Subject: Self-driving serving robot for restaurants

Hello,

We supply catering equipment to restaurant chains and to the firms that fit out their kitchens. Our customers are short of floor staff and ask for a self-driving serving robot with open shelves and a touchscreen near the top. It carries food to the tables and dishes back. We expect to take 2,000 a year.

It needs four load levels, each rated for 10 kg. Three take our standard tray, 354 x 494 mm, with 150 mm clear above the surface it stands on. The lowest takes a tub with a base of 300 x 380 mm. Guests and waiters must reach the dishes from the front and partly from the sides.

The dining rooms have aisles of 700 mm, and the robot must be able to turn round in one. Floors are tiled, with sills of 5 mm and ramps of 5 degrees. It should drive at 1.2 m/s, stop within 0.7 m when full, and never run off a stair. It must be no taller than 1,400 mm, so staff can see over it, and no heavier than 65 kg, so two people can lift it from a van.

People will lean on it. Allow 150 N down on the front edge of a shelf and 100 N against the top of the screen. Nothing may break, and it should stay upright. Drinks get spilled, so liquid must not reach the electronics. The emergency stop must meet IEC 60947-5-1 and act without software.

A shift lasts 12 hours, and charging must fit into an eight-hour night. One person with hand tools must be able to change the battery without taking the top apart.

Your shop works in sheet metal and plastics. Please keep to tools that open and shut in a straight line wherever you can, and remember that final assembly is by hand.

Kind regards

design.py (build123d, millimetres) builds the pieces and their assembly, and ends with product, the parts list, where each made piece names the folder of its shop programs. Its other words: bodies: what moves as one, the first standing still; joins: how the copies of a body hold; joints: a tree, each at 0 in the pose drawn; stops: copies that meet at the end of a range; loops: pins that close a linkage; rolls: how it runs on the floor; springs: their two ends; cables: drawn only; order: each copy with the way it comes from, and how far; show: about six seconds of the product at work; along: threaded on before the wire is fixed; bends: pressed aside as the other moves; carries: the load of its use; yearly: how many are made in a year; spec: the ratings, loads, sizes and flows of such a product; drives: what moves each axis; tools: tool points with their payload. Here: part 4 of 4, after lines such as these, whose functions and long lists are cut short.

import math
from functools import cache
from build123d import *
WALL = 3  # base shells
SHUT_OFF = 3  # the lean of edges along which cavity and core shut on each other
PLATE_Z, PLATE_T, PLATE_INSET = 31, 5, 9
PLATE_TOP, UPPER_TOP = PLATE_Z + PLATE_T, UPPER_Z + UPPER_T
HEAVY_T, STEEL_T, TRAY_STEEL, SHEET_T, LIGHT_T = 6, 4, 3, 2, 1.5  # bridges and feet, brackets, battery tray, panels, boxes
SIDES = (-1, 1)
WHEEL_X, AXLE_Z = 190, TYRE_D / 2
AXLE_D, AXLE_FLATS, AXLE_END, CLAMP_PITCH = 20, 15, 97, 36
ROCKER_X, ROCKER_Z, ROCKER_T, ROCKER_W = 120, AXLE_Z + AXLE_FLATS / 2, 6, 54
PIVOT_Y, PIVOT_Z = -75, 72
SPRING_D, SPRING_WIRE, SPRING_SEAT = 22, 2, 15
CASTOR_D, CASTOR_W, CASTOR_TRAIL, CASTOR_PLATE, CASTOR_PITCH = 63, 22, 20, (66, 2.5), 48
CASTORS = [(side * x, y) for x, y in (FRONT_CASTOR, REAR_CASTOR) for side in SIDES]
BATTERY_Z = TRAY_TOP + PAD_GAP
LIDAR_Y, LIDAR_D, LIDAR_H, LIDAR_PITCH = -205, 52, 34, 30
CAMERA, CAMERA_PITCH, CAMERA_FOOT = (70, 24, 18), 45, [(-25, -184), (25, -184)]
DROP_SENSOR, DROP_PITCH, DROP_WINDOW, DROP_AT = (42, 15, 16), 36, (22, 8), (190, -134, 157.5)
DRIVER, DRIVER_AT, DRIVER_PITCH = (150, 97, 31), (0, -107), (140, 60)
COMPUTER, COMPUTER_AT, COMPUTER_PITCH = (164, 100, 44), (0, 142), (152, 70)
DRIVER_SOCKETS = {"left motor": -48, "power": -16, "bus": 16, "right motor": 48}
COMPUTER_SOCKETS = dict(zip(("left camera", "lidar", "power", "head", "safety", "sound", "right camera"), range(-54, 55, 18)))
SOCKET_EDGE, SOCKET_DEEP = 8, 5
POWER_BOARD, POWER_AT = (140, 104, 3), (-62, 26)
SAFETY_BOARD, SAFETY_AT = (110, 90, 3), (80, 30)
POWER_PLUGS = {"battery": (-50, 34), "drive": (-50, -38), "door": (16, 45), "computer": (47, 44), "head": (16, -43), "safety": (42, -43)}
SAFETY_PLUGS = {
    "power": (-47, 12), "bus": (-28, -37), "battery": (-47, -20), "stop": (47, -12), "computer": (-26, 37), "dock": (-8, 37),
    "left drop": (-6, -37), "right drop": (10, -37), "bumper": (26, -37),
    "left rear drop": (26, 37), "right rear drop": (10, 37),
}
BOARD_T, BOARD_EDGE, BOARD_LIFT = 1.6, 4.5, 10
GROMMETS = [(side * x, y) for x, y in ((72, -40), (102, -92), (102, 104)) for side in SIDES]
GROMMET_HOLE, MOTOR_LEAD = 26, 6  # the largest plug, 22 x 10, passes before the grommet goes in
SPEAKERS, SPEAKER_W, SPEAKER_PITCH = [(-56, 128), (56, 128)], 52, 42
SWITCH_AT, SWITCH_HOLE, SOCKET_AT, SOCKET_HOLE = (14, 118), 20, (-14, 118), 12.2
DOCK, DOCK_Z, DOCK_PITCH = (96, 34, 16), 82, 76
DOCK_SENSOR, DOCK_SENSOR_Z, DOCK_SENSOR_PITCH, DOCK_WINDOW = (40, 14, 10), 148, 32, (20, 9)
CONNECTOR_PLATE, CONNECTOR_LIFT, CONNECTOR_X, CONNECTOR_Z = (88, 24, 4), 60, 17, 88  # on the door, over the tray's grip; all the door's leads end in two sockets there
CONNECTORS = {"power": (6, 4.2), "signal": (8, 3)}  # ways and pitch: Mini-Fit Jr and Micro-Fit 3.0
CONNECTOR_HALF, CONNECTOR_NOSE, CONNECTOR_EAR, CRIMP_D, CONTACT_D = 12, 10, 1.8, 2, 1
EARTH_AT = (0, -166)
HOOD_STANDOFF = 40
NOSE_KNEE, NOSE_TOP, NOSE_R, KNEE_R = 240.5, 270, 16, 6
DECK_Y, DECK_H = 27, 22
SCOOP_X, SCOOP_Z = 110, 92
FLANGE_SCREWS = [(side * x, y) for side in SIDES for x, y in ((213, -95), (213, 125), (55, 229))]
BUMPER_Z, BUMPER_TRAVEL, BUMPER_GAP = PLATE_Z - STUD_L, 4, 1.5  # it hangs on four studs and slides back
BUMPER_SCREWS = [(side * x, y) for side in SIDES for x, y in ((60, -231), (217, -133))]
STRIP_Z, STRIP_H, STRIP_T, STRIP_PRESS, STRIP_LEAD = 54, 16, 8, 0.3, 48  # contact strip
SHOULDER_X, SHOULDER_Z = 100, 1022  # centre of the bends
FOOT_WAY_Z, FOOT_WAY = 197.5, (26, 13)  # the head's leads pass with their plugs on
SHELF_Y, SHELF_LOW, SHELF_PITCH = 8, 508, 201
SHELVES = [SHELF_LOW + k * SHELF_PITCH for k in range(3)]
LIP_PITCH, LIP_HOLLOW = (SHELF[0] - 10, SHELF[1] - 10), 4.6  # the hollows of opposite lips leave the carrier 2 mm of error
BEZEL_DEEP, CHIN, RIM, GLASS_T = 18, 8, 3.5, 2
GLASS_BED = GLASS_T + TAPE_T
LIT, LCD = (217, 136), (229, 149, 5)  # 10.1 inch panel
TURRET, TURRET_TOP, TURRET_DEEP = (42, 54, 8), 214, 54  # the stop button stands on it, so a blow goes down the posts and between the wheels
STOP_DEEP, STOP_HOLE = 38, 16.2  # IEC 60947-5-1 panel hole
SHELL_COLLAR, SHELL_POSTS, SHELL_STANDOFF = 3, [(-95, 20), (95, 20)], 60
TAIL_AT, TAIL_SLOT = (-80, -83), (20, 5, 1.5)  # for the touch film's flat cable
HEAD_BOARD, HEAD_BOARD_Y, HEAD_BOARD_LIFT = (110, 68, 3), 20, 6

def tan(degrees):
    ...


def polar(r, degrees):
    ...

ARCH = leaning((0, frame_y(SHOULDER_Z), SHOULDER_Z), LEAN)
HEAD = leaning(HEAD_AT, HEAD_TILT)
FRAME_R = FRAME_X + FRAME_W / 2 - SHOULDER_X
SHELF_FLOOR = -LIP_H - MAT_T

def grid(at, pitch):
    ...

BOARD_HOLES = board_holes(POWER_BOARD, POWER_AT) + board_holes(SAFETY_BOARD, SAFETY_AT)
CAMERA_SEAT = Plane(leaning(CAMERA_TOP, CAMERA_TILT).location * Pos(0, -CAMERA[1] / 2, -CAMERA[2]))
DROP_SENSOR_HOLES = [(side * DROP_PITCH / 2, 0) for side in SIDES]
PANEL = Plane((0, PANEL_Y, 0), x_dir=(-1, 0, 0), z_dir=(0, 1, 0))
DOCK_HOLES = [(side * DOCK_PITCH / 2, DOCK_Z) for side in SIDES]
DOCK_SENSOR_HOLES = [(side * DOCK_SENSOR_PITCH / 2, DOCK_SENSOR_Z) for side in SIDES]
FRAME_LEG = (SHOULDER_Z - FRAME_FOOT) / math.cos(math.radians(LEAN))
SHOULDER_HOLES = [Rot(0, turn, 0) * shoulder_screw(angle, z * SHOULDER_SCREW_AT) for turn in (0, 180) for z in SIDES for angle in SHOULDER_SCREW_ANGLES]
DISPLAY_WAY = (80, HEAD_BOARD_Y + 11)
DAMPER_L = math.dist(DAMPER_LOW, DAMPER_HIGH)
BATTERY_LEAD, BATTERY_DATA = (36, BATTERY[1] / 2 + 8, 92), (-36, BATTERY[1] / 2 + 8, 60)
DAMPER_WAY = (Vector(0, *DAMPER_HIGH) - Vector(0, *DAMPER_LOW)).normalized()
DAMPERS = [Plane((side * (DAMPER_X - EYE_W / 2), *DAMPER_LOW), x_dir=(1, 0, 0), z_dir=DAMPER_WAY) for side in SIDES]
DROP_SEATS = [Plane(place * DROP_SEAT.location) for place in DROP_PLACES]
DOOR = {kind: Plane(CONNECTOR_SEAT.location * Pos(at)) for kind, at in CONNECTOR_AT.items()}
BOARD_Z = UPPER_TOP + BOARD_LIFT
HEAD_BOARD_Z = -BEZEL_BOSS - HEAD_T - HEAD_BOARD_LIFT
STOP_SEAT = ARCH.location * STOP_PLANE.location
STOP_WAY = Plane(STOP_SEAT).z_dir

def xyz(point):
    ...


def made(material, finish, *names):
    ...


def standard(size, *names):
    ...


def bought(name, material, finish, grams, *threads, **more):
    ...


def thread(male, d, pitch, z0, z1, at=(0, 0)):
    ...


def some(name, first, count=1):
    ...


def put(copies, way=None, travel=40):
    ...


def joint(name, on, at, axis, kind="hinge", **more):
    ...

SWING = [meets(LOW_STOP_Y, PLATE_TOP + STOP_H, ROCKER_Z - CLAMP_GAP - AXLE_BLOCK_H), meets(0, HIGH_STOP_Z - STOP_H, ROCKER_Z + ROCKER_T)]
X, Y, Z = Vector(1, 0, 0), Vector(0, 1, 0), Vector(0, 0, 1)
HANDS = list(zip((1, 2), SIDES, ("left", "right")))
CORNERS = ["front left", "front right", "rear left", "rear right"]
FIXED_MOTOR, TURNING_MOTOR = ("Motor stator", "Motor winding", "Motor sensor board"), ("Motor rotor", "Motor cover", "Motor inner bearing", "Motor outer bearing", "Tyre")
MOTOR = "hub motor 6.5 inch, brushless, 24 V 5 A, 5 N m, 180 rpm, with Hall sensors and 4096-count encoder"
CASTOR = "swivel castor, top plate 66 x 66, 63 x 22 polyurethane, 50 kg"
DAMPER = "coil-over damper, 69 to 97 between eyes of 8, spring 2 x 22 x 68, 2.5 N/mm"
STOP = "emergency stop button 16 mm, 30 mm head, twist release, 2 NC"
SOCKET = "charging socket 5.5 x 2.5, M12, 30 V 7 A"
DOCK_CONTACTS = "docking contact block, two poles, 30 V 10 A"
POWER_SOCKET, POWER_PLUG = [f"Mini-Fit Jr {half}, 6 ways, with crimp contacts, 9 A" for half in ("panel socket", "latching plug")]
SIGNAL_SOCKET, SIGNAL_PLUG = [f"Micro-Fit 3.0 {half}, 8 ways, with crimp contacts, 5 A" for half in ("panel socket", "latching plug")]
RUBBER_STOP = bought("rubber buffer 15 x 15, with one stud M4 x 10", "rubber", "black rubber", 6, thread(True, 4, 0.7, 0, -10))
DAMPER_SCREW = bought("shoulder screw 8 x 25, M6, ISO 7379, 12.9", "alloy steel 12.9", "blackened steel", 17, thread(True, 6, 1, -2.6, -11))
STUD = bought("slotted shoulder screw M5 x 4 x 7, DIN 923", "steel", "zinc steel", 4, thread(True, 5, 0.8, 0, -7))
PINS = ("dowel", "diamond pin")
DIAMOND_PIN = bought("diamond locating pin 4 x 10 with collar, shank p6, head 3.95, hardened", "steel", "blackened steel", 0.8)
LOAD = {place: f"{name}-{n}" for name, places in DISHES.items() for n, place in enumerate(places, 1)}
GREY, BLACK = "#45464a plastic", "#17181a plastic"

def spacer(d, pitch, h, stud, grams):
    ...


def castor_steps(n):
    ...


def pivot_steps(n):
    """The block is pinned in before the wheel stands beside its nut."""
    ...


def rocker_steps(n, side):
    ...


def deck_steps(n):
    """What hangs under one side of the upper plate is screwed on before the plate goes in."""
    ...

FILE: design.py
def drop_steps(n):
    """Sensor and bracket go in from the front, through the lidar's slot; the rear ones from behind, before the rear skirt."""
    ahead = DROP_SEATS[n - 1].z_dir
    return [
        {"group": f"drop sensor {n}", "steps": [put(f"Drop sensor bracket-{n}"), put(f"Drop sensor-{n}", -ahead, 10), put(some("Drop sensor screw", 2 * n - 1, 2), ahead, 10)]},
        put(f"@drop sensor {n}", Vector(ahead.X, ahead.Y).normalized(), 130),
        put(some("Drop bracket screw", 2 * n - 1, 2), Z, 10),
    ]


def shelf_steps(k):
    brackets = [step for n, side, _ in HANDS for step in (put(f"Shelf bracket-{3 * n - 2 + k}", -side * X), put(some("Bracket screw", 6 * n - 5 + 2 * k, 2), -side * X, 70))]
    return [
        *brackets,
        {"put": [f"Shelf carrier-{k + 1}"], "path": [[0, 0, 30], [0, -520, 0]]},
        put(some("Carrier screw", 4 * k + 1, 4), Z, 12),
        {"put": [f"Shelf-{k + 1}"], "path": [[0, 0, 30], [0, -560, 0]]},
        put(some("Shelf screw", 6 * k + 1, 6), Z, 20),
        {"put": [f"Shelf mat-{k + 1}"], "path": [[0, 0, 20], [0, -560, 0]]},
    ]


def cable(d, colour, *corners, moving=()):
    """A cable in straight runs and bends of three and a half diameters; its first points may lie on a moving body."""
    points = [Vector(p) for p in corners]
    ways = [(b - a).normalized() for a, b in zip(points, points[1:])]
    through = [(points[0], ways[0])]
    for p, u, v in zip(points[1:], ways, ways[1:]):
        reach = 3.5 * d * tan(u.get_angle(v) / 2)
        through += [(p - u * reach, u), (p + v * reach, v)]
    through.append((points[-1], ways[-1]))
    bodies = list(moving) + ["frame"] * len(through)
    return {"d": d, "finish": f"{colour} rubber", "through": [[body, xyz(p), xyz(way)] for body, (p, way) in zip(bodies, through)]}


def over(a, b, z):
    """Up from one plug or grommet, across at that height, and down to another."""
    return [a, (*a[:2], z), (*b[:2], z), b]


def up_the_post(side, lane, hole_y):
    """Through the arch foot and along one side of the frame's channel, as far as the crown."""
    x = SHOULDER_X + FRAME_R + 3
    bend = [Vector(SHOULDER_X, 0) + Vector(polar(FRAME_R + 4, angle)) for angle in range(9, 90, 18)]
    run = [(x, 150 - FRAME_LEG), *[(p.X, p.Y) for p in bend]]
    return [(side * x, hole_y, FOOT_WAY_Z), *[ARCH.from_local_coords((side * u, v, lane)) for u, v in run]]


POWER = {name: (POWER_AT[0] + x, POWER_AT[1] + y, BOARD_Z + BOARD_T) for name, (x, y) in POWER_PLUGS.items()}
SAFETY = {name: (SAFETY_AT[0] + x, SAFETY_AT[1] + y, BOARD_Z + BOARD_T) for name, (x, y) in SAFETY_PLUGS.items()}
DRIVE, NAVIGATION = [
    {name: (at[0] + x, at[1] - size[1] / 2 + SOCKET_EDGE, UPPER_TOP + size[2] - SOCKET_DEEP) for name, x in sockets.items()}
    for at, size, sockets in ((DRIVER_AT, DRIVER, DRIVER_SOCKETS), (COMPUTER_AT, COMPUTER, COMPUTER_SOCKETS))
]
(MOTOR_WAY_X, MOTOR_WAY_Y), (WAY_X, FRONT_WAY_Y), (_, REAR_WAY_Y) = GROMMETS[1::2]
PACK, PACK_DATA = [Vector(at) + Z * BATTERY_Z for at in (BATTERY_LEAD, BATTERY_DATA)]
CROWN_Y = FRAME_R + 3


def into_head(y, lane):
    x, z = 9 - HEAD_BOARD[0] / 2, HEAD_BOARD_Z - BOARD_T - 11
    return [ARCH.from_local_coords((x, CROWN_Y, lane)), *[HEAD.from_local_coords((x, HEAD_BOARD_Y + y, z - back)) for back in (20, 0)]]


def to_stop_button():
    x, tab = 4.4, 6.6 - STOP_DEEP
    return [ARCH.from_local_coords((x, y, z)) for y, z in ((CROWN_Y, -11), (CROWN_Y + 28, -11), (TURRET_TOP - 46, tab), (TURRET_TOP - 32, tab))]


def from_head_board(x, *run):
    """A flat cable, from the board's edge through the bracket's slot."""
    y, z = DISPLAY_WAY[1], -30
    return [HEAD.from_local_coords(p) for p in ((math.copysign(HEAD_BOARD[0] / 2 - 1, x), y, z), (x, y, z), *[(x, *p) for p in run])]


def camera_lead(side, name):
    plug = CAMERA_SEAT.from_local_coords((side * (SCOOP_X + CAMERA[0] / 2), 0, CAMERA[2] / 2))
    way = (side * (WAY_X + 5), FRONT_WAY_Y, 132)
    return cable(4, "blue", plug, plug + X * side * 22, (side * 167, -125, 132), *over(way, NAVIGATION[f"{name} camera"], 240))


def drop_lead(side, name):
    run = [DROP_SEATS[side > 0].from_local_coords((0, y, -DROP_SENSOR[2] / 2)) for y in (SOCKET_DEEP - DROP_SENSOR[1] / 2, -38)]
    way = (side * WAY_X, FRONT_WAY_Y - 5, run[-1].Z)
    return cable(3, "grey", *run, *over(way, SAFETY[f"{name} drop"], 212))


def rear_drop_lead(side, name):
    """Up through a rear grommet; the left one crosses between the power board and the navigation computer."""
    seat, plug = DROP_SEATS[2 + (side > 0)], SAFETY[f"{name} rear drop"]
    run = [seat.from_local_coords((0, y, -DROP_SENSOR[2] / 2)) for y in (SOCKET_DEEP - DROP_SENSOR[1] / 2, -38)]
    x, y, z = side * (WAY_X - 7), REAR_WAY_Y + 3, 200 if side > 0 else 213
    across = [] if side > 0 else [(-74, 86, z)]
    return cable(3, "grey", *run, (x, y, run[-1].Z), (x, y, z), *across, (*plug[:2], z), plug)


def strip_core(side, colour):
    x, plug = STRIP_LEAD + side * 1.25, Vector(SAFETY["bumper"]) + X * side * 1.25
    return cable(1.5, colour, (x, -251, STRIP_Z), (x, -135, STRIP_Z), (x, -135, 120), *over((WAY_X - 4 + side * 1.25, FRONT_WAY_Y + 3, 120), tuple(plug), 204))


def motor_lead(side, name):
    loop = (side * MOTOR_WAY_X, MOTOR_WAY_Y - 12, 70)
    rise = over((side * MOTOR_WAY_X, MOTOR_WAY_Y, 140), DRIVE[f"{name} motor"], 228)
    return cable(MOTOR_LEAD, "black", (side * (WHEEL_X - AXLE_END + 3), 0, AXLE_Z), (side * (MOTOR_WAY_X - 2), 0, AXLE_Z), loop, *rise, moving=[f"{name} rocker"] * 2)


def rear_lead(d, colour, run, side, lane, plug, z):
    """From the door or the pack, ahead of a castor bridge, and up through its own lane of a rear grommet."""
    way = (side * (WAY_X + lane[0]), REAR_WAY_Y + lane[1], run[-1][2])
    return cable(d, colour, *run, *over(way, plug, z))


def on_door(at, deep):
    return PANEL.from_local_coords((*at, -deep))


def door_lead(d, colour, kind, x, straight, *run):
    """From its pins in a socket of the connector plate to a unit on the door."""
    return cable(d, colour, *[DOOR[kind].from_local_coords((x, 0, -CONNECTOR_HALF - z)) for z in (0, straight)], *run)


def door_loop(kind, x, y, low):
    """From a plug at the door, in a slack loop that sags to that height behind the pack."""
    end = DOOR[kind].from_local_coords((x, 0, CONNECTOR_HALF + CONNECTOR_NOSE))
    return [end, (end.X, y, end.Z), (end.X + math.copysign(38, end.X), y, low)]


HAND_LOADS = [
    {"on": "Shelf-3", "newtons": 150, "way": xyz(-Z), "at": [0, SHELF_Y - LIP_PITCH[1] / 2, SHELVES[2]]},  # a hand leans on the front lip
    {"on": "Bezel-1", "newtons": 100, "way": xyz(Y), "at": xyz(HEAD.from_local_coords((0, LIT[1] / 2, 0)))},  # for strength: it rolls away from such a push, and with its wheels held it goes over at 79 N, empty (78 N sideways, 64 N forward)
]

product = {
    "name": "Open-shelf restaurant serving robot",
    "yearly": 2000,
    "pieces": {
        **made("mild steel S235", "black paint", "Bottom plate", "Upper plate"),
        **made("mild steel S235", "zinc steel", "Rocker", "Clevis", "Castor bridge", "Damper hanger", "Arch foot"),
        **made("structural steel S355", "zinc steel", "Head bracket"),
        **made("structural steel S355", "black paint", "Shelf carrier"),
        **made("steel DC01", "zinc steel", "Battery tray", "Battery lid", "Camera bracket", "Lidar plate", "Drop sensor bracket", "Connector plate"),
        **made("steel DC01", "black paint", "Rear panel"),
        **made("aluminium 6061-T6", "aluminium", "Column", "Door stile", "Pivot block", "Axle block"),
        **made("aluminium 6063-T6", "aluminium", "Arch frame"),
        **made("aluminium A380", "black paint", "Shelf bracket"),
        **made("PC-ABS", GREY, "Hood", "Rear hood", "Left inner cover", "Right inner cover", "Left outer cover", "Right outer cover", "Shoulder A", "Shoulder B", "Head shell"),
        **made("PC-ABS", "#6a6866 plastic", "Bezel"),
        **made("PC-ABS", BLACK, "Nose", "Deck tray", "Front skirt", "Rear skirt", "Wheel housing", "Shelf"),
        **made("ABS", "#b5704a paint", "Band"),
        **made("TPU", BLACK, "Bumper"),
        **made("silicone", "#222326 rubber", "Deck mat", "Shelf mat"),
        **made("foam", "dark grey foam", "Battery pad"),
        **made("foam", "#08080a foam", "Display tape"),
        **made("FR4", "green", "Power board", "Safety board"),
        "Motor stator": bought(MOTOR, "steel", "steel", 760),
        "Motor winding": bought(MOTOR, "copper", "copper", 280),
        "Motor sensor board": bought(MOTOR, "FR4", "green", 5),
        "Motor rotor": bought(MOTOR, "aluminium", "aluminium", 600),
        "Motor cover": bought(MOTOR, "aluminium", "aluminium", 115),
        "Motor inner bearing": bought(MOTOR, "bearing steel", "steel", 69),
        "Motor outer bearing": bought(MOTOR, "bearing steel", "steel", 31),
        "Tyre": bought(MOTOR, "rubber", "black rubber", 340),
        "Castor plate": bought(CASTOR, "zinc steel", "zinc steel", 120),
        "Castor fork": bought(CASTOR, "zinc steel", "zinc steel", 135),
        "Castor wheel": bought(CASTOR, "polyurethane", "grey plastic", 65),
        "Damper body": bought(DAMPER, "aluminium", "blackened steel", 40),
        "Damper rod": bought(DAMPER, "steel", "chrome", 35),
        "Damper spring": bought(DAMPER, "spring steel", "red paint", 20),
        "Lower stop": RUBBER_STOP,
        "Upper stop": RUBBER_STOP,
        "Bush": bought("flanged plain bush 10 x 12 x 10, flange 18, plastic", "filled pa6 with solid lubricant", "dark grey plastic", 0.71),
        "Pivot screw": bought("shoulder screw 10 x 50, M8, ISO 7379, 12.9", "alloy steel 12.9", "blackened steel", 45.1, thread(True, 8, 1.25, -2.8, -13)),
        "Lower damper screw": DAMPER_SCREW,
        "Upper damper screw": DAMPER_SCREW,
        "Tray stud": STUD,
        "Bumper screw": STUD,
        "Clevis diamond pin": DIAMOND_PIN,
        "Pivot diamond pin": DIAMOND_PIN,
        "Axle diamond pin": DIAMOND_PIN,
        "Battery": bought("lithium iron phosphate battery pack 25.6 V 25 Ah, 40 A, with protection board, thermistor and charge gauge on CAN", "ABS", "#28508c plastic", 5500),
        "Lidar": bought("2D lidar, 25 m, 12 V 3 W, Ethernet", "PC", "black plastic", 110, *[thread(False, 3, 0.5, 0, -6, at) for at in grid((0, 0), (LIDAR_PITCH, LIDAR_PITCH))]),
        "Depth camera": bought("stereo depth camera, field 90 x 65 degrees, USB 5 V 2 W", "aluminium", "black paint", 60, *[thread(False, 3, 0.5, 0, 6, (side * CAMERA_PITCH / 2, 0)) for side in SIDES]),
        "Drop sensor": bought("infrared time-of-flight sensor, 4 m, 250 readings a second, output closed within 1.2 m, 5 V 0.5 W", "ABS", "black plastic", 10, *[thread(False, 3, 0.5, 0, -6, at) for at in DROP_SENSOR_HOLES]),
        "Dock sensor": bought("infrared dock beacon receiver with range finder, 2 m, I2C, 5 V 0.2 W", "ABS", "black plastic", 8, *[thread(False, 3, 0.5, 0, -6, (x, 0)) for x, _ in DOCK_SENSOR_HOLES]),
        "Motor driver": bought("two-channel hub servo driver, 24 V, 15 A a channel, CAN, with stop input and dynamic brake", "aluminium", "black paint", 430),
        "Navigation computer": bought("fanless computer with inertial unit and audio amplifier, 12 V 20 W", "aluminium", "aluminium", 800),
        "Display computer": bought("single-board computer with Wi-Fi, 12 V 5 W", "FR4", "green", 80),
        "Display glass": bought("toughened cover glass 2 mm with capacitive touch film and USB controller on its tail, cut to outline", "glass", "clear", 250),
        "Display panel": bought("TFT display module 10.1 inch, 1280 x 800, with backlight, 12 V 4 W", "glass", "#cdb0d8 plastic", 250),
        "Loudspeaker": bought("loudspeaker 52 square, for mounting behind a panel, 8 ohm 5 W", "zinc steel", "zinc steel", 106),
        "Power switch": bought("round rocker switch, hole 20, on-off, 10 A 250 V", "pa6", "black plastic", 5.7),
        "Charge socket": bought(SOCKET, "pa6, glass-filled", "black plastic", 2.6, thread(True, 12, 1, -14, 0)),
        "Charge socket nut": bought(SOCKET, "brass, nickel-plated", "nickel", 2.1, thread(False, 12, 1, 0, 4.3)),
        "Dock block": bought(DOCK_CONTACTS, "pa6", "black plastic", 50, *[thread(False, 4, 0.7, 0, 9, (x, 0)) for x, _ in DOCK_HOLES]),
        "Dock plus pad": bought(DOCK_CONTACTS, "copper", "nickel", 10),
        "Dock minus pad": bought(DOCK_CONTACTS, "copper", "nickel", 10),
        "Door power socket": bought(POWER_SOCKET, "pa6", "white plastic", 3),
        "Door power pins": bought(POWER_SOCKET, "brass, tinned", "tin", 1),
        "Door power plug": bought(POWER_PLUG, "pa6", "white plastic", 2),
        "Door power contacts": bought(POWER_PLUG, "brass, tinned", "tin", 1),
        "Door signal socket": bought(SIGNAL_SOCKET, "pa6", "black plastic", 2),
        "Door signal pins": bought(SIGNAL_SOCKET, "brass, tinned", "tin", 1),
        "Door signal plug": bought(SIGNAL_PLUG, "pa6", "black plastic", 1.5),
        "Door signal contacts": bought(SIGNAL_PLUG, "brass, tinned", "tin", 1),
        "Nose seal": bought("self-adhesive D-section seal 8 x 4, closed-cell silicone sponge, 1.5 m", "foam", "#17181a foam", 12),
        "Deck O-ring": {"bought": "ORING 4x1.5", "finish": "black rubber"},
        "Contact strip": bought("self-adhesive safety edge 16 x 8, hollow, switches after 1 mm, 24 V", "rubber", "black rubber", 70),
        "Stop button body": bought(STOP, "pa6", "yellow plastic", 5, thread(True, 16, 1, -9.5, -0.5)),
        "Stop button head": bought(STOP, "pa6", "red plastic", 6),
        "Stop button nut": bought(STOP, "pa6", "grey plastic", 1.5, thread(False, 16, 1, -5.9, -2)),
        "Stop button contacts": bought(STOP, "pa6", "grey plastic", 5),
        "Earth tag": bought("ring terminal M4, bare, for the antistatic strap", "copper, tinned", "tin", 0.8),
        "Grommet": bought("slit rubber grommet for a hole of 26 in 4 mm sheet, bore 20", "rubber", "black rubber", 3.4, flexible=True),
        "Lead grommet": bought("slit rubber grommet for a hole of 26 in 4 mm sheet, grips a cable of 6", "rubber", "black rubber", 6, flexible=True),
        "Foot grommet": bought("slit oval rubber grommet for a slot of 26 x 13 in 6 mm plate, bore 22 x 9", "rubber", "black rubber", 2, flexible=True),
        "Hood standoff": spacer(4, 0.7, HOOD_STANDOFF, 8, 14.43),
        "Shell standoff": spacer(4, 0.7, SHELL_STANDOFF, 8, 21.6),
        "Door standoff": spacer(4, 0.7, CONNECTOR_LIFT, 8, 21.6),
        "Board standoff": spacer(3, 0.5, BOARD_LIFT, 6, 2.23),
        "Head standoff": spacer(3, 0.5, HEAD_BOARD_LIFT, 6, 1.41),
        "Deck screw": bought("countersunk tapping screw 3.5 x 13, ISO 7050", "steel", "blackened steel", 0.9, thread(True, 3.5, -1.3, -2, -13)),
        "Tray": bought("restaurant tray 354 x 494", "melamine", "#a98466 plastic", 550, prop=True),
        "Dinner plate": bought("dinner plate 240", "porcelain", "white plastic", 420, prop=True),
        "Side plate": bought("side plate 175", "porcelain", "white plastic", 220, prop=True),
        "Saucer": bought("saucer 180", "porcelain", "#9cc480 plastic", 230, prop=True),
        "Cup": bought("coffee cup", "porcelain", "#cfe6da plastic", 170, prop=True),
        "Mug": bought("mug", "porcelain", "white plastic", 230, prop=True),
        "Bowl": bought("glass bowl 96", "glass", "clear", 90, prop=True),
        **standard("ISO7040 M8", "Pivot nut"),
        **standard("ISO7040 M6", "Damper nut"),
        **standard("ISO10511 M3", "Loudspeaker nut"),
        **standard("ISO2338 4x10", "Clevis dowel", "Pivot dowel", "Axle dowel"),
        **standard("ISO2338 6x14", "Rest pin"),
        **standard("ISO7089 M4", "Lid washer"),
        **standard("ISO4762 M6x30", "Axle clamp screw"),
        **standard("ISO4762 M6x16", "Pivot block screw"),
        **standard("ISO10642 M6x16", "Arch screw"),
        **standard("ISO7380 M8x25", "Upper column screw"),
        **standard("ISO7380 M8x20", "Lower column screw"),
        **standard("ISO7380 M6x10", "Castor screw"),
        **standard("ISO7380 M5x20", "Bracket screw"),
        **standard("ISO7380 M5x16", "Stile screw"),
        **standard("ISO7380 M5x10", "Clevis screw", "Bridge screw", "Crown screw"),
        **standard("ISO7380 M4x12", "Nose screw", "Panel screw"),
        **standard("ISO7380 M4x8", "Hanger screw", "Unit screw", "Battery screw", "Connector plate screw", "Hood screw", "Rear hood screw", "Carrier screw", "Head shell screw", "Head seam screw"),
        **standard("ISO7380 M4x6", "Camera bracket screw", "Lidar plate screw", "Band screw", "Rear skirt screw", "Housing screw"),
        **standard("ISO7380 M4x5", "Earth screw", "Lid screw", "Shelf screw"),
        **standard("ISO7380 M3x10", "Shoulder screw"),
        **standard("ISO7380 M3x8", "Loudspeaker screw"),
        **standard("ISO7380 M3x6", "Camera screw", "Lidar screw", "Board screw", "Drop sensor screw", "Drop bracket screw", "Dock sensor screw"),
        **standard("ISO7380 M3x5", "Head board screw"),
        **standard("TAPPING 3.5x19", "Cover screw"),
        **standard("TAPPING 3.5x13", "Front skirt screw", "Bezel screw"),
    },
    "bodies": {
        "frame": ["Bottom plate-1"],
        **{
            f"{name} rocker": [
                *[f"{part}-{n}" for part in ("Rocker", "Pivot block", "Axle block", "Castor plate", "Lower damper screw", *FIXED_MOTOR)],
                *[f"{block} {kind}-{n}" for block in ("Pivot", "Axle") for kind in PINS],
                *[copy for part, count in (("Bush", 2), ("Pivot block screw", 2), ("Axle clamp screw", 4), ("Castor screw", 4)) for copy in some(part, count * (n - 1) + 1, count)],
            ]
            for n, _, name in HANDS
        },
        **{f"{name} wheel": [f"{part}-{n}" for part in TURNING_MOTOR] for n, _, name in HANDS},
        **{f"{name} damper": [f"Damper body-{n}", f"Damper spring-{n}"] for n, _, name in HANDS},
        **{f"{name} damper rod": [f"Damper rod-{n}"] for n, _, name in HANDS},
        **{f"{name} swivel": [f"Castor fork-{n}"] for n, name in enumerate(CORNERS, 1)},
        **{f"{name} castor": [f"Castor wheel-{n}"] for n, name in enumerate(CORNERS, 1)},
        "stop button": ["Stop button head-1"],
        "bumper": ["Bumper-1"],
    },
    "joins": [
        *[[f"Bush-{2 * n - k}", f"Pivot block-{n}", "press"] for n in (1, 2) for k in (0, 1)],
        ["Battery pad-1", "Battery tray-1", "glue"],
        ["Battery pad-2", "Battery lid-1", "glue"],
        ["Contact strip-1", "Front skirt-1", "glue"],
        *[["Display tape-1", copy, "glue"] for copy in ("Bezel-1", "Display glass-1", "Display panel-1")],
        ["Nose seal-1", "Nose-1", "glue"],
        ["Power switch-1", "Rear panel-1", "snap"],
        *[[f"Door {kind} socket-1", "Connector plate-1", "snap"] for kind in CONNECTORS],
        *[[f"Door {kind} plug-1", f"Door {kind} socket-1", "snap"] for kind in CONNECTORS],
        *[[copy, "Upper plate-1", "snap"] for copy in some("Grommet", 1, 4) + some("Lead grommet", 1, 2)],
        *[[f"Clevis {kind}-{n}", "Bottom plate-1", "press"] for kind in PINS for n in (1, 2)],
        *[[f"{block} {kind}-{n}", f"{block} block-{n}", "press"] for block in ("Pivot", "Axle") for kind in PINS for n in (1, 2)],
        *[[copy, "Arch frame-1", "press"] for copy in some("Rest pin", 1, 2)],
        *[[f"Foot grommet-{n}", f"Arch foot-{n}", "snap"] for n in (1, 2)],
        ["Deck mat-1", "Deck tray-1", "rests"],
        *[[f"Shelf mat-{n}", f"Shelf-{n}", "rests"] for n in (1, 2, 3)],
        *[[f"Tray-{n}", f"Shelf mat-{n}", "rests"] for n in (1, 2, 3)],
        *[[copy, LOAD.get((k, x, y, n - 1), f"Tray-{k + 1}"), "rests"] for (k, x, y, n), copy in LOAD.items()],
    ],
    "joints": [
        # The rockers' range ends where they touch the rubber stops, which give a little more
        *[joint(f"{name} rocker", "frame", (side * ROCKER_X, PIVOT_Y, PIVOT_Z), X, range=SWING) for _, side, name in HANDS],
        *[joint(f"{name} wheel", f"{name} rocker", (side * WHEEL_X, 0, AXLE_Z), X) for _, side, name in HANDS],
        *[joint(f"{name} damper", f"{name} rocker", DAMPERS[n - 1].origin, X) for n, _, name in HANDS],
        *[joint(f"{name} damper rod", f"{name} damper", DAMPERS[n - 1].origin + DAMPER_WAY * 50, DAMPER_WAY, "slide", range=[-16, 12]) for n, _, name in HANDS],
        *[joint(f"{name} swivel", name.split()[1] + " rocker" if y < 0 else "frame", (x, y, ROCKER_Z - 8), Z) for name, (x, y) in zip(CORNERS, CASTORS)],
        *[joint(f"{name} castor", f"{name} swivel", (x, y + CASTOR_TRAIL, CASTOR_D / 2), X) for name, (x, y) in zip(CORNERS, CASTORS)],
        # It latches when pushed, and a twist frees it
        joint("stop button", "frame", (STOP_SEAT * Pos(0, 0, 5)).position, -STOP_WAY, "slide", range=[0, 4]),
        joint("bumper", "frame", (0, BUMPER_SCREWS[0][1], BUMPER_Z), Y, "slide", range=[0, BUMPER_TRAVEL]),
    ],
    "stops": [
        *[{"joint": f"{name} rocker", "at": SWING[0], "between": [f"Axle block-{n}", f"Lower stop-{n}"]} for n, _, name in HANDS],
        *[{"joint": f"{name} rocker", "at": SWING[1], "between": [f"Rocker-{n}", f"Upper stop-{n}"]} for n, _, name in HANDS],
        *[{"joint": "bumper", "at": at, "between": ["Bumper-1", "Bumper screw-1"]} for at in (0, BUMPER_TRAVEL)],
    ],
    "bends": [["Contact strip-1", "Bumper-1"]],
    "loops": [{"between": [f"{name} damper rod", "frame"], "at": xyz(DAMPERS[n - 1].origin + DAMPER_WAY * DAMPER_L), "axis": xyz(X)} for n, _, name in HANDS],
    "springs": [
        {"copy": f"Damper spring-{n}", "from": [f"{name} damper", xyz(DAMPERS[n - 1].origin + DAMPER_WAY * SPRING_SEAT)], "to": [f"{name} damper rod", xyz(DAMPERS[n - 1].origin + DAMPER_WAY * (DAMPER_L - SPRING_SEAT))]}
        for n, _, name in HANDS
    ],
    "drives": [{"joint": f"{name} wheel", "by": [f"Motor stator-{n}", f"Motor rotor-{n}"], "rated": 5, "peak": 13, "speed": 1080, "brake": False} for n, _, name in HANDS],
    "rolls": {"along": xyz(-Y), "wheels": [*[[f"{name} wheel", f"Tyre-{n}"] for n, _, name in HANDS], *[[f"{name} castor", f"Castor wheel-{n}"] for n, name in enumerate(CORNERS, 1)]]},
    "tools": [
        {"on": "Deck tray-1", "at": [0, DECK_Y, NOSE_TOP + WALL], "payload_kg": 10},
        *[{"on": f"Shelf-{n}", "at": [0, SHELF_Y, z + SHELF_FLOOR], "payload_kg": 10} for n, z in enumerate(SHELVES, 1)],
    ],
    "carries": [{"on": [copy], "newtons": 100} for copy in ("Deck tray-1", *some("Shelf", 1, 3))],

    # Rails, all from the battery (25.6 V, 40 A) through the power board's 30 A fuse:
    #   drive, 25.6 V 26 A peak: through two relays in series, the second bridged by a precharge resistor, to the motor driver, 15 A a channel;
    #     each hub motor (13 A peak, no brake, Hall sensors and encoder on the driver's 5 V) hangs on its own lead through the hollow axle
    #   logic, 25.6 V 5 A: through the power switch to the converters, and to the relays' coils
    #   12 V 5 A, 3.4 A at most: navigation computer, which feeds lidar (12 V), depth cameras (USB) and loudspeakers; display computer, display and touch film (USB)
    #   5 V 1 A, 0.6 A at most: safety board, which talks to the driver and the pack's gauge by CAN; it reads the bumper's contact strip, all four drop sensors,
    #     the dock sensor, both charging inlets and the voltage behind each relay
    #   charge, 29.2 V 5 A: socket and dock contacts, each through its own fuse and diode to the battery; with the cord in, the relays can't close
    # The controller allows 1.2 m/s, or 0.5 m/s on ramps, and brakes within the motors' rated torque: 0.6 m and 1 s, loaded. A drop sensor at the end it drives toward starts that stop when it loses the floor, 0.88 m before the edge.
    # The stop button's first contact opens the driver's stop input and starts a timer that drops both relays 2 s later, all without software; its second
    # tells the safety board. Without its supply the driver shorts the windings: the robot stops, creeps on a ramp, and can be pushed aside by hand.
    # The door comes out 130 on its two slack harnesses; these and the pack's two leads unplug there and swing aside, and the drawer is free.
    "cables": [
        rear_lead(7, "red", [PACK, PACK + Y * 36, (-62, PACK.Y + 36, PACK.Z)], -1, (3, 5.5), POWER["battery"], 224),
        rear_lead(3, "violet", [PACK_DATA, PACK_DATA + Y * 24, (70, PACK_DATA.Y + 24, PACK_DATA.Z)], 1, (-4, -4), SAFETY["battery"], 218),
        cable(7, "red", *over(POWER["drive"], DRIVE["power"], 252)),
        *[motor_lead(side, name) for _, side, name in HANDS],
        rear_lead(7, "black", door_loop("power", 0, 127, 50), -1, (-3, -4), POWER["door"], 250),
        rear_lead(4, "grey", door_loop("signal", -3, 128, 48), 1, (4, -3), SAFETY["dock"], 206),
        rear_lead(4, "grey", door_loop("signal", 3, 135, 52), 1, (2, 5), NAVIGATION["sound"], 250),
        door_lead(4, "black", "power", -4.2, 12.5, on_door(SWITCH_AT, 33), on_door(SWITCH_AT, 20)),
        door_lead(4, "red", "power", 4.2, 13, on_door(SOCKET_AT, 31), on_door(SOCKET_AT, 18)),
        door_lead(4, "red", "power", 0, 14, on_door((0, DOCK_Z), 20), on_door((0, DOCK_Z), 6)),
        door_lead(3, "grey", "signal", -3, 10.5, on_door((0, DOCK_SENSOR_Z), 40), on_door((0, DOCK_SENSOR_Z), SHEET_T + DOCK_SENSOR[2] - SOCKET_DEEP)),
        *[door_lead(3, "grey", "signal", 3 - 1.5 * side, 26, on_door((x - 13 * side, z - 14), 14)) for side, (x, z) in zip(SIDES, SPEAKERS)],
        cable(4, "yellow", *over(POWER["computer"], NAVIGATION["power"], 230)),
        cable(5, "grey", *over(POWER["safety"], SAFETY["power"], 208)),
        cable(4, "violet", *over(SAFETY["bus"], DRIVE["bus"], 220)),
        cable(3, "grey", *over(SAFETY["computer"], NAVIGATION["safety"], 226)),
        *[strip_core(side, colour) for side, colour in zip(SIDES, ("brown", "white"))],
        *[lead(side, name) for lead in (camera_lead, drop_lead, rear_drop_lead) for _, side, name in HANDS],
        cable(4, "blue", (0, LIDAR_Y, UPPER_TOP - SOCKET_DEEP), (0, LIDAR_Y, 198), *over((-88, -165, 198), NAVIGATION["lidar"], 234)),
        cable(4, "yellow", POWER["head"], (*POWER["head"][:2], 218), (-140, 4, 218), (-170, 4, FOOT_WAY_Z), *up_the_post(-1, -10, 4), *into_head(11, -10)),
        cable(4, "blue", NAVIGATION["head"], (*NAVIGATION["head"][:2], 246), (-120, -4, 246), (-170, -4, FOOT_WAY_Z), *up_the_post(-1, 10, -4), *into_head(-11, 10)),
        cable(4, "orange", SAFETY["stop"], (*SAFETY["stop"][:2], 210), (150, 0, 210), (175, 0, FOOT_WAY_Z), *up_the_post(1, -10, 0), *to_stop_button()),
        cable(1, "white", *from_head_board(DISPLAY_WAY[0], (DISPLAY_WAY[1], -GLASS_BED - LCD[2]))),
        cable(1, "orange", *from_head_board(TAIL_AT[0], (DISPLAY_WAY[1], -12), (TAIL_AT[1], -12), (TAIL_AT[1], -GLASS_T))),
        cable(2, "black", (EARTH_AT[0], EARTH_AT[1] + 14, PLATE_Z - 1.8), (EARTH_AT[0], EARTH_AT[1] + 26, PLATE_Z - 1.8), (EARTH_AT[0], EARTH_AT[1] + 50, 1.2)),
    ],
    "order": [
        put("Bottom plate-1"),
        put([f"Clevis {kind}-{n}" for kind in PINS for n in (1, 2)], Z, 12),
        put(some("Clevis", 1, 2), Z),
        put(some("Clevis screw", 1, 8), Z, 14),
        put(some("Lower stop", 1, 2) + some("Tray stud", 1, 2), Z, 16),
        put("Earth tag-1", -Z, 5),
        put("Earth screw-1", -Z, 10),
        *pivot_steps(1),
        *pivot_steps(2),
        *[
            step
            for n, side, name in HANDS
            for step in ({"group": f"{name} drive", "steps": rocker_steps(n, side)}, put(f"@{name} drive", Z, 120), put(some("Pivot block screw", 2 * n - 1, 2), Z, 20), *castor_steps(n))
        ],
        {"group": "cameras", "steps": [put("Camera bracket-1"), put(some("Depth camera", 1, 2), CAMERA_SEAT.z_dir, 20), put(some("Camera screw", 1, 4), -CAMERA_SEAT.z_dir, 10)]},
        put("@cameras", Z, 90),
        put(some("Camera bracket screw", 1, 2), Z, 10),
        put(some("Column", 1, 4) + some("Door stile", 1, 2), Z, 140),
        put(some("Lower column screw", 1, 4) + some("Stile screw", 1, 2), -Z, 24),
        {"group": "deck", "steps": [put("Upper plate-1"), put(some("Grommet", 1, 4) + some("Lead grommet", 1, 2), Z, 10), *deck_steps(1), *deck_steps(2)]},
        put("@deck", Z, 180),
        put(some("Stile screw", 3, 2), Z, 20),
        put(some("Arch foot", 1, 2), Z),
        put(some("Upper column screw", 1, 4), Z, 30),
        *[step for n, side, _ in HANDS for step in (put(f"Upper damper screw-{n}", -side * X), put(f"Damper nut-{n}", side * X, 12), put(f"Foot grommet-{n}", -side * X, 12))],
        put("Front skirt-1", -Y, 160),
        put(some("Front skirt screw", 1, 4), Z, 16),
        *[step for n in (1, 2, 3, 4) for step in drop_steps(n)],
        {"group": "lidar", "steps": [put("Lidar-1"), put("Lidar plate-1", Z, 5), put(some("Lidar screw", 1, 4), Z, 10)]},
        put("@lidar", Z),
        put(some("Lidar plate screw", 1, 2), Z, 10),
        put(["Motor driver-1", "Navigation computer-1"], Z),
        put(some("Unit screw", 1, 8), Z, 10),
        put(some("Board standoff", 1, len(BOARD_HOLES)) + some("Hood standoff", 1, 8), Z, 12),
        put(["Power board-1", "Safety board-1"], Z),
        put(some("Board screw", 1, len(BOARD_HOLES)), Z, 10),
        put("Rear skirt-1", (Y * tan(SHUT_OFF) - Z).normalized(), 180),
        put(some("Rear skirt screw", 1, len(FLANGE_SCREWS)), -Z, 12),
        {"group": "lid", "steps": [put("Battery lid-1"), put("Battery pad-2", -Z, 130)]},
        {
            "group": "battery",
            "steps": [put("Battery tray-1"), put("Battery pad-1", Z, 70), put("Battery-1", Z, 70), put("@lid", Z, 140), put(some("Lid washer", 1, 4), Z, 5), put(some("Lid screw", 1, 4), Z, 10)],
        },
        put("@battery", Y, 420),
        {
            "group": "panel",
            "steps": [
                put("Rear panel-1"),
                put(some("Loudspeaker", 1, 2) + ["Dock sensor-1"], -Y, 10),
                put(some("Loudspeaker screw", 1, 8) + some("Dock sensor screw", 1, 2), Y, 12),
                put(some("Loudspeaker nut", 1, 8), -Y, 40),
                put("Power switch-1", Y, 25),
                put("Charge socket-1", Y, 22),
                put("Charge socket nut-1", -Y, 20),
                put(["Dock block-1", "Dock plus pad-1", "Dock minus pad-1"], Y, 12),
                put(some("Door standoff", 1, 2), -Y, 10),
                {"group": "connectors", "steps": [put("Connector plate-1"), *[put([f"Door {kind} socket-1", f"Door {kind} pins-1"], Y, 16) for kind in CONNECTORS]]},
                put("@connectors", -Y, 20),
                put(some("Connector plate screw", 1, 2), -Y, 10),
                *[put([f"Door {kind} plug-1", f"Door {kind} contacts-1"], -Y, 14) for kind in CONNECTORS],
            ],
        },
        put("@panel", Y, 110),
        put(some("Panel screw", 1, 4) + some("Battery screw", 1, 2), Y, 20),
        put("Contact strip-1", -Y, 150),
        put("Bumper-1", -Y, 170),
        put(some("Bumper screw", 1, 4), -Z, 14),
        put(some("Band", 1, 2), Z, 110),
        put(some("Band screw", 1, 4), Z, 10),
        {"group": "arch", "steps": [put("Arch frame-1"), *[put(f"Rest pin-{n}", -side * X, 12) for n, side, _ in HANDS]]},
        put("@arch", Z, 70),
        *[put(some("Arch screw", 4 * n - 3, 4), -side * X, 20) for n, side, _ in HANDS],
        *[
            step
            for n, side, name in HANDS
            for step in (put(f"{name.title()} inner cover-1", -side * X), put(f"{name.title()} outer cover-1", side * X), put(some("Cover screw", 4 * n - 3, 4), -side * X, 24))
        ],
        put(["Shoulder A-1", "Shoulder B-1"], ARCH.z_dir),
        put(["Shoulder A-2", "Shoulder B-2"], -ARCH.z_dir),
        *[put(f"Shoulder screw-{n}", Plane(ARCH.location * place).z_dir, 14) for n, place in enumerate(SHOULDER_HOLES, 1)],
        put("Hood-1", -Y, 320),
        put("Rear hood-1", Y, 220),
        put(some("Hood screw", 1, 2) + some("Rear hood screw", 1, 2), Z, 70),
        {"group": "nose", "steps": [put("Nose-1"), put("Nose seal-1", Z, 50)]},
        {"put": ["@nose"], "path": [[0, 0, 70], [0, -520, 0]]},
        put(some("Nose screw", 1, 4), Z, 70),
        put(some("Deck O-ring", 1, 4), Z, 10),
        {"put": ["Deck tray-1"], "path": [[0, 0, 30], [0, -520, 0]]},
        put(some("Deck screw", 1, 4), Z),
        {"put": ["Deck mat-1"], "path": [[0, 0, 30], [0, -520, 0]]},
        *[step for k in range(len(SHELVES)) for step in shelf_steps(k)],
        {
            "group": "head",
            "steps": [
                put("Bezel-1"),
                put("Display tape-1", HEAD.z_dir, 12),
                put("Display glass-1", HEAD.z_dir, 12),
                put("Display panel-1", -HEAD.z_dir, 20),
                put("Head bracket-1", -HEAD.z_dir, 20),
                put(some("Bezel screw", 1, 4) + some("Head standoff", 1, 4) + some("Shell standoff", 1, 2), -HEAD.z_dir, 16),
                put("Display computer-1", -HEAD.z_dir, 20),
                put(some("Head board screw", 1, 4), -HEAD.z_dir, 8),
            ],
        },
        put("@head", ARCH.z_dir, 80),
        put(some("Crown screw", 1, 2), -ARCH.y_dir, 12),
        {
            "group": "head shell",
            "steps": [put("Head shell-1"), put(["Stop button body-1", "Stop button head-1"], STOP_WAY, 14), put("Stop button nut-1", -STOP_WAY, 10), put("Stop button contacts-1", -STOP_WAY, 10)],
        },
        put("@head shell", -ARCH.z_dir, 100),
        put(some("Head shell screw", 1, 2), -ARCH.z_dir, 32),
        put(some("Head seam screw", 1, 2), -HEAD.z_dir, 14),
        {"put": some("Tray", 1, 3), "path": [[0, 0, 20], [0, -540, 0]]},
        *[put(copy, Z, 30) for copy in LOAD.values()],
    ],
    "show": [
        {"light": True, "seconds": 0.5},
        {"move": {"roll": 900}, "seconds": 2.5},
        {"move": {"roll": 820, **{f"{name} swivel": 180 for name in CORNERS}}, "seconds": 1},
        {"move": {"roll": 0}, "seconds": 2},
        {"move": {"stop button": 4}, "seconds": 0.3},
    ],
    "spec": {"grams": 52000, "size": [None, None, 1273], "volts": 25.6, "watts": 50, "run_hours": 12, "loads": HAND_LOADS},
}
